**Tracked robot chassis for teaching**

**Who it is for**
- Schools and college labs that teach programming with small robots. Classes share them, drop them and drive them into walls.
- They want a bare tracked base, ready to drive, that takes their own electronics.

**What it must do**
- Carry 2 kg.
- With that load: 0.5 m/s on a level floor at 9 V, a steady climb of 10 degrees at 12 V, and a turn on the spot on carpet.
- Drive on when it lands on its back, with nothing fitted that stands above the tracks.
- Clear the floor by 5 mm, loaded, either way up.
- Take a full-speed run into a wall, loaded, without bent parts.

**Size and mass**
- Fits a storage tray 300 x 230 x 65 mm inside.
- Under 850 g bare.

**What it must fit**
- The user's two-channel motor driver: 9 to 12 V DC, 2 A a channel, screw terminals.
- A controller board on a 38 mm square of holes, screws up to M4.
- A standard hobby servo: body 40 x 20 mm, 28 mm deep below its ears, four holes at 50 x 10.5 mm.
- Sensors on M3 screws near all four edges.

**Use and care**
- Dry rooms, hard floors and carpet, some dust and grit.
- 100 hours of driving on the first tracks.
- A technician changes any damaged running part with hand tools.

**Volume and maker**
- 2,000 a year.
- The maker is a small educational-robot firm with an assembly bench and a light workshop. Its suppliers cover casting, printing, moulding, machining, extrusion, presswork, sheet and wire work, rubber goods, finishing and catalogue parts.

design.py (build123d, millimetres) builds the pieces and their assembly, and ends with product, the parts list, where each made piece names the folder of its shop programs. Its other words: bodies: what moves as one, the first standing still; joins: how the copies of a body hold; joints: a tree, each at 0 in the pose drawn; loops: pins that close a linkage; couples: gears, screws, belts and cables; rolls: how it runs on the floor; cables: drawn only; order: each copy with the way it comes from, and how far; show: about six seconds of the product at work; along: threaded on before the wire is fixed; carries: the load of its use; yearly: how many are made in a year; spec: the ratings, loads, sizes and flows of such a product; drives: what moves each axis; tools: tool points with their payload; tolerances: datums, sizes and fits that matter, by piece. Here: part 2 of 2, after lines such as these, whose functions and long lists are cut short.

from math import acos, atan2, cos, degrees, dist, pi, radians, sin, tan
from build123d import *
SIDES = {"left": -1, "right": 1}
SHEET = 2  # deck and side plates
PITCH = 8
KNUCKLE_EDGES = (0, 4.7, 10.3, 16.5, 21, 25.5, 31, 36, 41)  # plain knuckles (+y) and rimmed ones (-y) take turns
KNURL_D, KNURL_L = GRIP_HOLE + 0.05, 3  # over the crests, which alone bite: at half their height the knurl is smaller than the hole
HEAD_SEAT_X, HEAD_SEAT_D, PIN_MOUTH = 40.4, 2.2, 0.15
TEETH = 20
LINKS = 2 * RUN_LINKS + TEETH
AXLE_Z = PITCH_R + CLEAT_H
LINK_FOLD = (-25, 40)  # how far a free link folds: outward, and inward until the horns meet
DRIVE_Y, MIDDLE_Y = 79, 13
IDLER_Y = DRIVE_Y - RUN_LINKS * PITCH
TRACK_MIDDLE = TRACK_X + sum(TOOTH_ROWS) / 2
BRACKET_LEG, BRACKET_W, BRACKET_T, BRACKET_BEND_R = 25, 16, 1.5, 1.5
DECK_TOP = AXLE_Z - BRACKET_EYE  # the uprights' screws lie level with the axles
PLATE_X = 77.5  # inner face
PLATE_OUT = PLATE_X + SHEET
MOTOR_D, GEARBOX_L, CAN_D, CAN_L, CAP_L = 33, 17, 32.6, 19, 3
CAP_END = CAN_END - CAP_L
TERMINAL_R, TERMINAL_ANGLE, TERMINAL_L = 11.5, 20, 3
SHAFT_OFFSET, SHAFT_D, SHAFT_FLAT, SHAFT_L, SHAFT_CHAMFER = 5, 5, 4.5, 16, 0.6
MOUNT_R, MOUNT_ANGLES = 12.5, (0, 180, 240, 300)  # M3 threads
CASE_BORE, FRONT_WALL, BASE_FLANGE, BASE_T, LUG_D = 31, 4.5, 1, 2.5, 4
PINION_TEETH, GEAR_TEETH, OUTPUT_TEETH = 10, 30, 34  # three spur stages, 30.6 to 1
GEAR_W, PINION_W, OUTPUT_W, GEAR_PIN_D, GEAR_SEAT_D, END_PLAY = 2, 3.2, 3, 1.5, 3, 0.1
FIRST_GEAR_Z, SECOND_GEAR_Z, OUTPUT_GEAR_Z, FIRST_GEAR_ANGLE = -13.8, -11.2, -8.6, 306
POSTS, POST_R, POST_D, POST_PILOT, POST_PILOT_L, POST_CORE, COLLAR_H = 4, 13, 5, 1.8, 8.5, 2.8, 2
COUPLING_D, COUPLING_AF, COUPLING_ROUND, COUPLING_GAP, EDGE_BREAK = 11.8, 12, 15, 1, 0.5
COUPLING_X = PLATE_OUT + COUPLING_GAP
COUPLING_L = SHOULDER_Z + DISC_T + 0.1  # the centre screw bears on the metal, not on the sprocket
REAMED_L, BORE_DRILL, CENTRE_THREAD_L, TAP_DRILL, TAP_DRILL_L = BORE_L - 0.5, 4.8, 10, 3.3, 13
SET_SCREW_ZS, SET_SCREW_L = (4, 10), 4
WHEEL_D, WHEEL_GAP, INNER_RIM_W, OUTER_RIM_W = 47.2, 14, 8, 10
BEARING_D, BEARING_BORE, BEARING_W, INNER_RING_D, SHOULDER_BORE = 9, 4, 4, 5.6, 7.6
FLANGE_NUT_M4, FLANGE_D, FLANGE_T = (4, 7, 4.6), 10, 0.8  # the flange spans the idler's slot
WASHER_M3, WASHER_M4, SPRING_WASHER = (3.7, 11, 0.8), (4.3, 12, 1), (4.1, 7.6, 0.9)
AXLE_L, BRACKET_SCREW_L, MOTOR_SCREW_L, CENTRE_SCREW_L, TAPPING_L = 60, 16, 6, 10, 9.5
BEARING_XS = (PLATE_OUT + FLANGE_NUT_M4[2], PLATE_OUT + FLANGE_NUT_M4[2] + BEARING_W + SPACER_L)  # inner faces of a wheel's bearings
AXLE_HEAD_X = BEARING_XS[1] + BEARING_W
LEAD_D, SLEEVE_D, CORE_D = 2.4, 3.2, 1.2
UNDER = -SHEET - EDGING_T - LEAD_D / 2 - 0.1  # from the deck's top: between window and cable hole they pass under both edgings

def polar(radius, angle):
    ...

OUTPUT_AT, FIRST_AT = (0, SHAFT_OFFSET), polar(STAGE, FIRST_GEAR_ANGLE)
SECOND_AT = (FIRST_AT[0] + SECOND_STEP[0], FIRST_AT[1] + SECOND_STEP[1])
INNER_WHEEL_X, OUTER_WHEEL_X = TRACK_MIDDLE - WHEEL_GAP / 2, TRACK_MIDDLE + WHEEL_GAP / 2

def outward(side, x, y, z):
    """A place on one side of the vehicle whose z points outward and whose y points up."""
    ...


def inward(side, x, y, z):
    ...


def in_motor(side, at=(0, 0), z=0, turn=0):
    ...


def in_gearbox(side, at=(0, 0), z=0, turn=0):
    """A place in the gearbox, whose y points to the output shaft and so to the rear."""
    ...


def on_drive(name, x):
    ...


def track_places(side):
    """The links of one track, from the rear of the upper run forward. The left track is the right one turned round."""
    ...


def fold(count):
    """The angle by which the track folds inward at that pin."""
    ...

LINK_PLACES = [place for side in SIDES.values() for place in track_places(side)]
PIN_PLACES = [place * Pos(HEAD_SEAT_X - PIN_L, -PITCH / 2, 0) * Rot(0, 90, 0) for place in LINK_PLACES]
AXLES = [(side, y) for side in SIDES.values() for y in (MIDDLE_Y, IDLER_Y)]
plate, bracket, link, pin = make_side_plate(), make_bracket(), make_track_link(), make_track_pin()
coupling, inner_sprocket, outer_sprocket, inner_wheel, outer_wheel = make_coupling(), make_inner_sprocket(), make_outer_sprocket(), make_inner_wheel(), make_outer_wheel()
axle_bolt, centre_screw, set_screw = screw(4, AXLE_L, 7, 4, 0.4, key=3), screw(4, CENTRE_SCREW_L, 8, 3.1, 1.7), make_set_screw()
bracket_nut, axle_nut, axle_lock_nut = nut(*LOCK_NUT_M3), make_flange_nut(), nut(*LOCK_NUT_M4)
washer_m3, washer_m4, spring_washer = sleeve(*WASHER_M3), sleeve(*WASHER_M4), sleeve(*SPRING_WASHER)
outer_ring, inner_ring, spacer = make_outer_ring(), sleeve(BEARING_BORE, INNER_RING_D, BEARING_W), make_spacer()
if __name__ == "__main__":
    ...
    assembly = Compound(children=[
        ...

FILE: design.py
        *[on_drive(name, COUPLING_X + COUPLING_L) * washer_m4 for name in SIDES],  # Sprocket washer
        *[on_drive(name, COUPLING_X + COUPLING_L + WASHER_M4[2]) * spring_washer for name in SIDES],  # Spring washer
        *[on_drive(name, COUPLING_X + COUPLING_L + WASHER_M4[2] + SPRING_WASHER[2]) * centre_screw for name in SIDES],  # Centre screw
        *[inward(side, INNER_WHEEL_X, y, AXLE_Z) * inner_wheel for side, y in AXLES],  # Inner wheel half
        *[outward(side, OUTER_WHEEL_X, y, AXLE_Z) * outer_wheel for side, y in AXLES],  # Outer wheel half
        *[outward(side, x, y, AXLE_Z) * outer_ring for side, y in AXLES for x in BEARING_XS],  # Bearing outer ring
        *[outward(side, x, y, AXLE_Z) * inner_ring for side, y in AXLES for x in BEARING_XS],  # Bearing inner ring
        *[outward(side, BEARING_XS[0] + BEARING_W, y, AXLE_Z) * spacer for side, y in AXLES],  # Bearing spacer
        *[outward(side, AXLE_HEAD_X, y, AXLE_Z) * axle_bolt for side, y in AXLES],  # Axle bolt
        *[outward(side, PLATE_OUT, y, AXLE_Z) * axle_nut for side, y in AXLES],  # Axle nut
        *[inward(side, PLATE_X, y, AXLE_Z) * washer_m4 for side, y in AXLES],  # Axle washer
        *[inward(side, PLATE_X - WASHER_M4[2], y, AXLE_Z) * axle_lock_nut for side, y in AXLES],  # Axle lock nut
        *[place * link for place in LINK_PLACES],  # Track link
        *[place * pin for place in PIN_PLACES],  # Track pin
    ])


# ---------------------------------------------------------------- the product


def share(piece, count, k):
    """The copies of a piece that belong to side or axle k, where each has count of them."""
    return [f"{piece}-{count * k + n + 1}" for n in range(count)]


def one(piece, k):
    return f"{piece}-{k + 1}"


def put(copies, way, travel):
    return {"put": copies, "from": list(way), "travel": travel}


def thread(d, pitch, start, end, male=False):
    return {"male": male, "d": d, "pitch": pitch, "from": list(start), "to": list(end)}


def run(points, d, finish):
    """A length of lead through points, heading at each along the circle through it and its neighbours."""
    chords = [Vector(end) - Vector(start) for start, end in zip(points, points[1:])]
    ways = [chords[0], *[before / before.length**2 + after / after.length**2 for before, after in zip(chords, chords[1:])], chords[-1]]
    return {"d": d, "finish": finish, "through": [["frame", list(point), list(way.normalized())] for point, way in zip(points, ways)]}


def lead(side, turn, finish, sleeved, bare, tip):
    """A motor lead: heat-shrink sleeve from the solder tag, insulated wire, and the stripped end. Heights count from the deck's top."""
    sleeved, bare, (tip,) = ([(x, y, DECK_TOP + height) for x, y, height in points] for points in (sleeved, bare, [tip]))
    tag = [tuple(in_motor(side, polar(TERMINAL_R, TERMINAL_ANGLE + turn), z).position) for z in (CAP_END - 1, CAP_END - TERMINAL_L)]
    return [run(tag + sleeved, SLEEVE_D, "black rubber"), run(sleeved[-1:] + bare, LEAD_D, finish), run([bare[-1], tip], CORE_D, "copper")]


GEARMOTOR = "gear motor 33GB-520, 12 V DC, 350 rpm, 0.1 N m, spur gearbox 30.6:1"
GEARMOTOR_PARTS = {  # copies in one unit, material, finish, grams
    "Gearbox housing": (1, "aluminium", "#7d8085 paint", 14),
    "Gearbox base": (1, "aluminium", "plain aluminium", 5),
    "Gearbox screw": (3, "steel", "chrome", 0.45),
    "Output bush": (1, "bronze", "bronze", 1),
    "Output shaft": (1, "steel", "steel", 4.2),
    "Output gear": (1, "steel", "steel", 2.8),
    "Gear pin": (2, "steel", "steel", 0.2),
    "First cluster gear": (1, "steel", "steel", 1.9),
    "Second cluster gear": (1, "steel", "steel", 1.9),
    "Motor pinion": (1, "brass", "brass", 0.2),
    "Motor can": (1, "steel", "zinc steel", 16),
    "Can screw": (2, "steel", "zinc steel", 0.1),
    "Motor magnet": (1, "ferrite", "dark grey paint", 16),
    "Rotor bush": (2, "bronze", "bronze", 0.35),
    "Motor rotor": (1, "steel", "steel", 13),
    "Rotor winding": (3, "copper", "copper", 2.6),
    "Commutator": (1, "copper", "copper", 0.4),
    "Motor end cap": (1, "nylon", "black plastic", 2.2),
    "Brush terminal": (2, "brass", "brass", 0.15),
    "Motor label": (1, "paper", "#d9bf8c paint", 0.05),
}
BLUE = "#1496e0 anodised"
LARGE_WASHER_M4 = {"bought": "large or penny washer ISO7093 M4, 12 x 1, zinc steel", "material": "mild steel", "finish": "zinc steel", "grams": 0.77}
pieces = {
    "Deck": {"folder": "deck", "material": "aluminium 6061-T6", "finish": BLUE},
    "Side plate": {"folder": "side_plate", "material": "aluminium 6061-T6", "finish": BLUE},
    "Angle bracket": {"folder": "bracket", "material": "stainless steel 304", "finish": "stainless steel"},
    "Window edging": {"folder": "window_edging", "material": "ABS", "finish": "black plastic"},
    "Cable edging": {"folder": "cable_edging", "material": "ABS", "finish": "black plastic"},
    "Coupling": {"folder": "coupling", "material": "aluminium 6061-T6", "finish": "#55565b anodised",
                 "threads": [thread(4, 0.7, (0, 0, COUPLING_L), (0, 0, COUPLING_L - CENTRE_THREAD_L)), *[thread(3, 0.5, (COUPLING_D / 2, 0, z), (SHAFT_D / 2, 0, z)) for z in SET_SCREW_ZS]]},
    "Inner sprocket half": {"folder": "inner_sprocket", "material": "ABS", "finish": "black plastic"},
    "Outer sprocket half": {"folder": "outer_sprocket", "material": "ABS", "finish": "black plastic"},
    "Inner wheel half": {"folder": "inner_wheel", "material": "ABS", "finish": "black plastic"},
    "Outer wheel half": {"folder": "outer_wheel", "material": "ABS", "finish": "black plastic"},
    "Bearing spacer": {"folder": "spacer", "material": "aluminium 6061-T6", "finish": "plain aluminium"},
    "Track link": {"folder": "track_link", "material": "acetal (POM)", "finish": "black plastic"},
    "Track pin": {"folder": "track_pin", "material": "cold-heading steel C10C", "finish": "zinc steel"},
    **{name: {"bought": GEARMOTOR, "material": material, "finish": finish, "grams": grams} for name, (_, material, finish, grams) in GEARMOTOR_PARTS.items()},
    "Bracket screw": {"bought": f"ISO7380 M3x{BRACKET_SCREW_L}", "finish": "zinc steel"},
    "Bracket washer": {"bought": "large or penny washer ISO7093 M3.5, 11 x 0.8, zinc steel", "material": "mild steel", "finish": "zinc steel", "grams": 0.53},
    "Bracket lock nut": {"bought": "ISO10511 M3", "finish": "zinc steel"},
    "Motor screw with thread lock": {"bought": f"ISO7045 M3x{MOTOR_SCREW_L}", "finish": "zinc steel"},
    "Set screw with thread lock": {"bought": f"ISO4026 M3x{SET_SCREW_L}", "finish": "blackened steel"},
    "Sprocket screw": {"bought": f"TAPPING 2.2x{TAPPING_L}", "finish": "blackened steel"},
    "Sprocket washer": LARGE_WASHER_M4,
    "Spring washer": {"bought": "spring lock washer M4, DIN 127 B, 4.1 x 7.6 x 0.9", "material": "zinc steel", "finish": "zinc steel", "grams": 0.19},
    "Centre screw": {"bought": f"ISO7045 M4x{CENTRE_SCREW_L}", "finish": "zinc steel"},
    "Bearing outer ring": {"bought": "BEARING 684"},
    "Bearing inner ring": {"bought": "BEARING 684"},
    "Axle bolt": {"bought": f"fully threaded socket cap screw M4x{AXLE_L}, class 12.9, black", "material": "steel, class 12.9", "finish": "blackened steel", "grams": 5.8,
                  "threads": [thread(4, 0.7, (0, 0, 0), (0, 0, -AXLE_L), male=True)]},
    "Axle nut": {"bought": "flange nut M4, smooth, class 8, zinc plated", "material": "steel, class 8", "finish": "zinc steel", "grams": 1.46,
                 "threads": [thread(4, 0.7, (0, 0, 0), (0, 0, FLANGE_NUT_M4[2]))]},
    "Axle washer": LARGE_WASHER_M4,
    "Axle lock nut": {"bought": "ISO10511 M4", "finish": "zinc steel"},
}
pieces["Gearbox housing"]["threads"] = [thread(3, 0.5, (*polar(MOUNT_R, angle), 0), (*polar(MOUNT_R, angle), -FRONT_WALL)) for angle in MOUNT_ANGLES]

TRAVEL = TEETH // 2 - 1  # pitches for which one link stays seated in the sprocket
SHOW_STEPS, SHOW_TRIPS, SHOW_SECONDS = 2, 2, 6
ACROSS, ABOVE, BELOW = [1, 0, 0], (0, 0, 1), (0, 0, -1)
bodies, joints, couples, loops, joins, drives, wheels, track_hinges = {"frame": ["Deck-1"]}, [], [], [], [], [], [], {}
edgings = ["Window edging-1", "Cable edging-1"]
joins += [[edging, "Deck-1", "glue"] for edging in edgings]  # dabs of silicone, which a knife cuts
order = [
    {"put": ["Deck-1"]}, put(edgings, BELOW, 10), put(share("Angle bracket", 4, 0), ABOVE, 10), put(share("Bracket screw", 4, 0), BELOW, 20),
    put(share("Bracket washer", 4, 0), ABOVE, 20), put(share("Bracket lock nut", 4, 0), ABOVE, 20)]


def hinge(name, copies, at):
    bodies[name] = copies
    joints.append({"name": name, "type": "hinge", "on": "frame", "moves": name, "at": list(at), "axis": ACROSS})


for k, (name, side) in enumerate(SIDES.items()):
    out, inner = (side, 0, 0), (-side, 0, 0)

    # Drive: rotor, three spur stages, output shaft, coupling, sprocket
    drive, first, second, armature = f"{name} drive", f"{name} first gear", f"{name} second gear", f"{name} rotor"
    first_gear, second_gear, set_screws = one("First cluster gear", k), one("Second cluster gear", k), share("Set screw with thread lock", 2, k)
    sprocket, sprocket_screws = [one("Inner sprocket half", k), one("Outer sprocket half", k)], share("Sprocket screw", POSTS, k)
    retainers = [one(piece, k) for piece in ("Sprocket washer", "Spring washer", "Centre screw")]
    hinge(drive, [*[one(piece, k) for piece in ("Output shaft", "Output gear", "Coupling")], *set_screws, *sprocket, *sprocket_screws, *retainers], (side * PLATE_X, DRIVE_Y, AXLE_Z))
    hinge(second, [second_gear], in_gearbox(side, SECOND_AT, SECOND_GEAR_Z + GEAR_W).position)
    hinge(first, [first_gear], in_gearbox(side, FIRST_AT, FIRST_GEAR_Z + GEAR_W).position)
    hinge(armature, [*[one(piece, k) for piece in ("Motor rotor", "Motor pinion", "Commutator")], *share("Rotor winding", 3, k)], in_motor(side, z=-GEARBOX_L).position)
    couples += [
        {"follows": second, "drive": drive, "ratio": -OUTPUT_TEETH / PINION_TEETH, "between": [second_gear, one("Output gear", k)]},
        {"follows": first, "drive": second, "ratio": -GEAR_TEETH / PINION_TEETH, "between": [first_gear, second_gear]},
        {"follows": armature, "drive": first, "ratio": -GEAR_TEETH / PINION_TEETH, "between": [one("Motor pinion", k), first_gear]}]
    # The speed is that at 12 V unloaded, and the peak is the stall; at the rated torque it runs at about 250 rpm
    drives.append({"joint": drive, "by": [one("Motor can", k), one("Motor rotor", k)], "rated": 0.1, "peak": 0.35, "speed": 2100})
    wheels.append([drive, sprocket[1]])
    steps = [
        {"put": [one("Side plate", k)]},
        put([copy for part, (count, *_) in GEARMOTOR_PARTS.items() for copy in share(part, count, k)], inner, 30), put(share("Motor screw with thread lock", len(MOUNT_ANGLES), k), out, 20),
        put([one("Coupling", k)], out, 20), put(set_screws, on_drive(name, 0).x_axis.direction, 10),
        {"group": f"{name} sprocket", "steps": [{"put": sprocket[:1]}, put(sprocket[1:], out, 10), put(sprocket_screws, out, 15)]},
        put([f"@{name} sprocket"], out, 30), *[put([copy], out, 15) for copy in retainers]]

    # Middle wheel and idler, each built on its bolt. The halves are solvent-cemented, and cure for a day before the bearings go in:
    # the outboard one up to its shoulder, then the inboard one, pressed by both its rings, up to the spacer.
    locks = []
    for n, (wheel, y) in enumerate(((f"{name} middle wheel", MIDDLE_Y), (f"{name} idler", IDLER_Y)), 2 * k):
        halves, outer_rings, inner_rings = [one("Inner wheel half", n), one("Outer wheel half", n)], share("Bearing outer ring", 2, n), share("Bearing inner ring", 2, n)
        hinge(wheel, halves + outer_rings, (side * TRACK_MIDDLE, y, AXLE_Z))
        joins += [[*halves, "glue"], *[[ring, half, "press"] for ring, half in zip(outer_rings, halves)]]
        steps += [
            {"group": wheel, "steps": [
                {"put": halves[:1]}, put(halves[1:], out, 15), put([outer_rings[1], inner_rings[1]], out, 15), put([one("Axle bolt", n)], out, 70),
                put([one("Bearing spacer", n)], inner, 60), put([outer_rings[0], inner_rings[0]], inner, 30), put([one("Axle nut", n)], inner, 25)]},
            put([f"@{wheel}"], out, 25), put([one("Axle washer", n)], inner, 20)]
        (locks if y == IDLER_Y else steps).append(put([one("Axle lock nut", n)], inner, 20))

    links, pins, places = share("Track link", LINKS, k), share("Track pin", LINKS, k), track_places(side)
    joins += [[*pair, "press"] for pair in zip(pins, links)]
    for n, place in enumerate(places):
        steps += [put([links[n]], place.z_axis.direction, 12), *[put([copy], out, 50) for copy in pins[n - 1:n]]]
    # Once the track is closed, the idler is drawn out along its slot to 5 mm of sag and locked; from then on it counts as fixed
    steps += [put(pins[-1:], out, 50), *locks]

    # Every link hinges on the next, and the track runs round without end, both ways, pulled by the teeth in its pockets at 160 mm a turn.
    names, seated = [f"{name} link {n + 1}" for n in range(LINKS)], LINKS - TEETH // 2 if side > 0 else LINKS // 2 - 1
    pin_axes = [list((place * Pos(KNUCKLE_EDGES[-1] / 2, -PITCH / 2, 0)).position) for place in places]
    bodies |= {body: [link_copy, pin_copy] for body, link_copy, pin_copy in zip(names, links, pins)}
    joints.append({"name": f"{name} track", "type": "hinge", "on": "frame", "moves": names[seated], "at": [side * TRACK_MIDDLE, DRIVE_Y, AXLE_Z], "axis": ACROSS,
                   "range": [0, TRAVEL * 360 / TEETH], "limp": True})
    for way, reach in ((1, LINKS // 2), (-1, LINKS // 2 - 1)):
        for n in range(seated, seated + way * reach, way):
            count = (n - (way < 0)) % LINKS + 1
            track_hinges[f"{name} pin {count}"] = (count, side)
            joints.append({"name": f"{name} pin {count}", "type": "hinge", "on": names[n % LINKS], "moves": names[(n + way) % LINKS], "at": pin_axes[count - 1], "axis": [side * way, 0, 0],
                           "range": [round(limit - fold(count), 1) for limit in LINK_FOLD], "limp": True})
    last = (seated + LINKS // 2) % LINKS
    loops.append({"between": [names[last], names[(last + 1) % LINKS]], "at": pin_axes[last], "axis": ACROSS})

    # The finished side is bolted to its two brackets
    over_the_screw = [[-side * (BRACKET_SCREW_L - SHEET - BRACKET_T), 0, 0], [0, 0, 20]]
    order += [
        {"group": f"{name} side", "steps": steps}, put([f"@{name} side"], out, 50), put(share("Bracket screw", 2, k + 2), out, 60),
        *[{"put": share(piece, 2, k + 2), "path": over_the_screw} for piece in ("Bracket washer", "Bracket lock nut")]]


def driven(pitches):
    turn = pitches * 360 / TEETH
    move = {f"{name} {part}": angle for name in SIDES for part, angle in (("drive", turn), ("track", turn), ("idler", turn), ("middle wheel", round(degrees(2 * PITCH * pitches / WHEEL_D), 1)))}
    move |= {joint: round(fold(count + side * pitches) - fold(count), 3) for joint, (count, side) in track_hinges.items()}
    return {"move": move, "seconds": SHOW_SECONDS / (2 * TRAVEL * SHOW_STEPS * SHOW_TRIPS), "steady": True}


product = {
    "name": "Aluminium tracked robot chassis",
    "yearly": 2000,
    "pieces": pieces,
    "bodies": bodies,
    "joins": joins,
    "joints": joints,
    "loops": loops,
    "couples": couples,
    "drives": drives,
    "order": order,
    "rolls": {"along": [0, -1, 0], "wheels": wheels, "driven_by": "left drive"},
    "show": [driven(TRAVEL - abs(TRAVEL - step / SHOW_STEPS)) for step in range(1, 2 * TRAVEL * SHOW_STEPS + 1)] * SHOW_TRIPS,
    # One rail for each motor: 9 to 12 V DC from one H-bridge of the user's controller, 0.1 A unloaded and 1.5 A stalled.
    # Its red and black 18 AWG leads run from the solder tags down through the servo window, under the deck and up through the cable hole,
    # and end stripped for the driver's screw terminals. The motors face opposite ways, so one is wired reversed.
    # The kit has no battery, fuse, board, switch, encoder or brake.
    "cables": [
        *lead(-1, 180, "red plastic", [(-30, 83, 13), (-25.5, 77, 13), (-23.5, 69, 12.5), (-20.5, 58, 9)],
              [(-15, 49, 2.5), (-11, 43, -1.7), (-8, 37, UNDER), (-5.5, 31, UNDER), (-1.5, 19, UNDER), (-0.7, 13, UNDER), (-0.7, 7.5, -1.5), (-1.2, 2.5, 3), (-3, -5, 8.5),
               (-8, -17, 15), (-18, -26, 19), (-31, -29, 19), (-41, -32, 20), (-50, -39, 20), (-57, -50, 19), (-60, -58, 16)], (-61, -64, 15)),
        *lead(-1, 0, "black plastic", [(-30, 62, 19.3), (-24.5, 56.5, 12.5)],
              [(-20.5, 50, 4.5), (-15.5, 43.5, -1.3), (-11.5, 37, UNDER), (-8.7, 31, UNDER), (-4.3, 19, UNDER), (-3.3, 12.5, UNDER), (-3.3, 7, -1.5), (-4, 2, 2.7), (-6, -4, 6.5),
               (-12, -15, 12.5), (-21, -22.5, 17), (-32, -25, 19), (-42, -27, 21), (-51, -33, 22), (-58, -45, 22), (-61, -58, 20)], (-63, -64, 19)),
        *lead(1, 0, "red plastic", [(30, 83, 20.5), (24.5, 75.5, 18.5), (20.5, 67.5, 15)],
              [(13, 57, 8), (8, 49, 1.8), (6, 42.5, -2), (5, 36.5, UNDER), (4.2, 30, UNDER), (2.6, 19, UNDER), (2, 13, UNDER), (1.9, 7.5, -1.5), (1.6, 2.5, 3.5), (-0.5, -7, 12),
               (-9, -21, 19.6), (-22, -31, 23), (-35, -40, 24), (-47, -49, 24)], (-52, -53, 24)),
        *lead(1, 180, "black plastic", [(30, 62, 13), (24, 59, 11.5), (18, 54.5, 8)],
              [(13, 49, 2.7), (9.8, 42.5, -1.8), (8.2, 36.5, UNDER), (7.2, 30, UNDER), (5.5, 18, UNDER), (4.7, 11.5, UNDER), (4.4, 6, -1.3), (3.6, 1, 3), (-0.5, -10, 8.5),
               (-8, -22, 14), (-22, -31, 16), (-33, -42, 16), (-44, -56, 14), (-54, -70, 11)], (-59, -74, 10)),
    ],
    "tools": [{"on": "Deck-1", "at": [0, 0, DECK_TOP], "payload_kg": 2}],
    # The hole that the knurl grips is held on the small side, so that every pin is tight
    "tolerances": {"Track link": {"features": [{"at": [HEAD_SEAT_X - KNURL_L / 2, -PITCH / 2, 0], "size": [-0.07, 0]}]}},
    "carries": [{"on": ["Deck-1"], "newtons": 20}],
    "spec": {"grams": 700, "volts": 12, "size": [None, None, 58]},
}
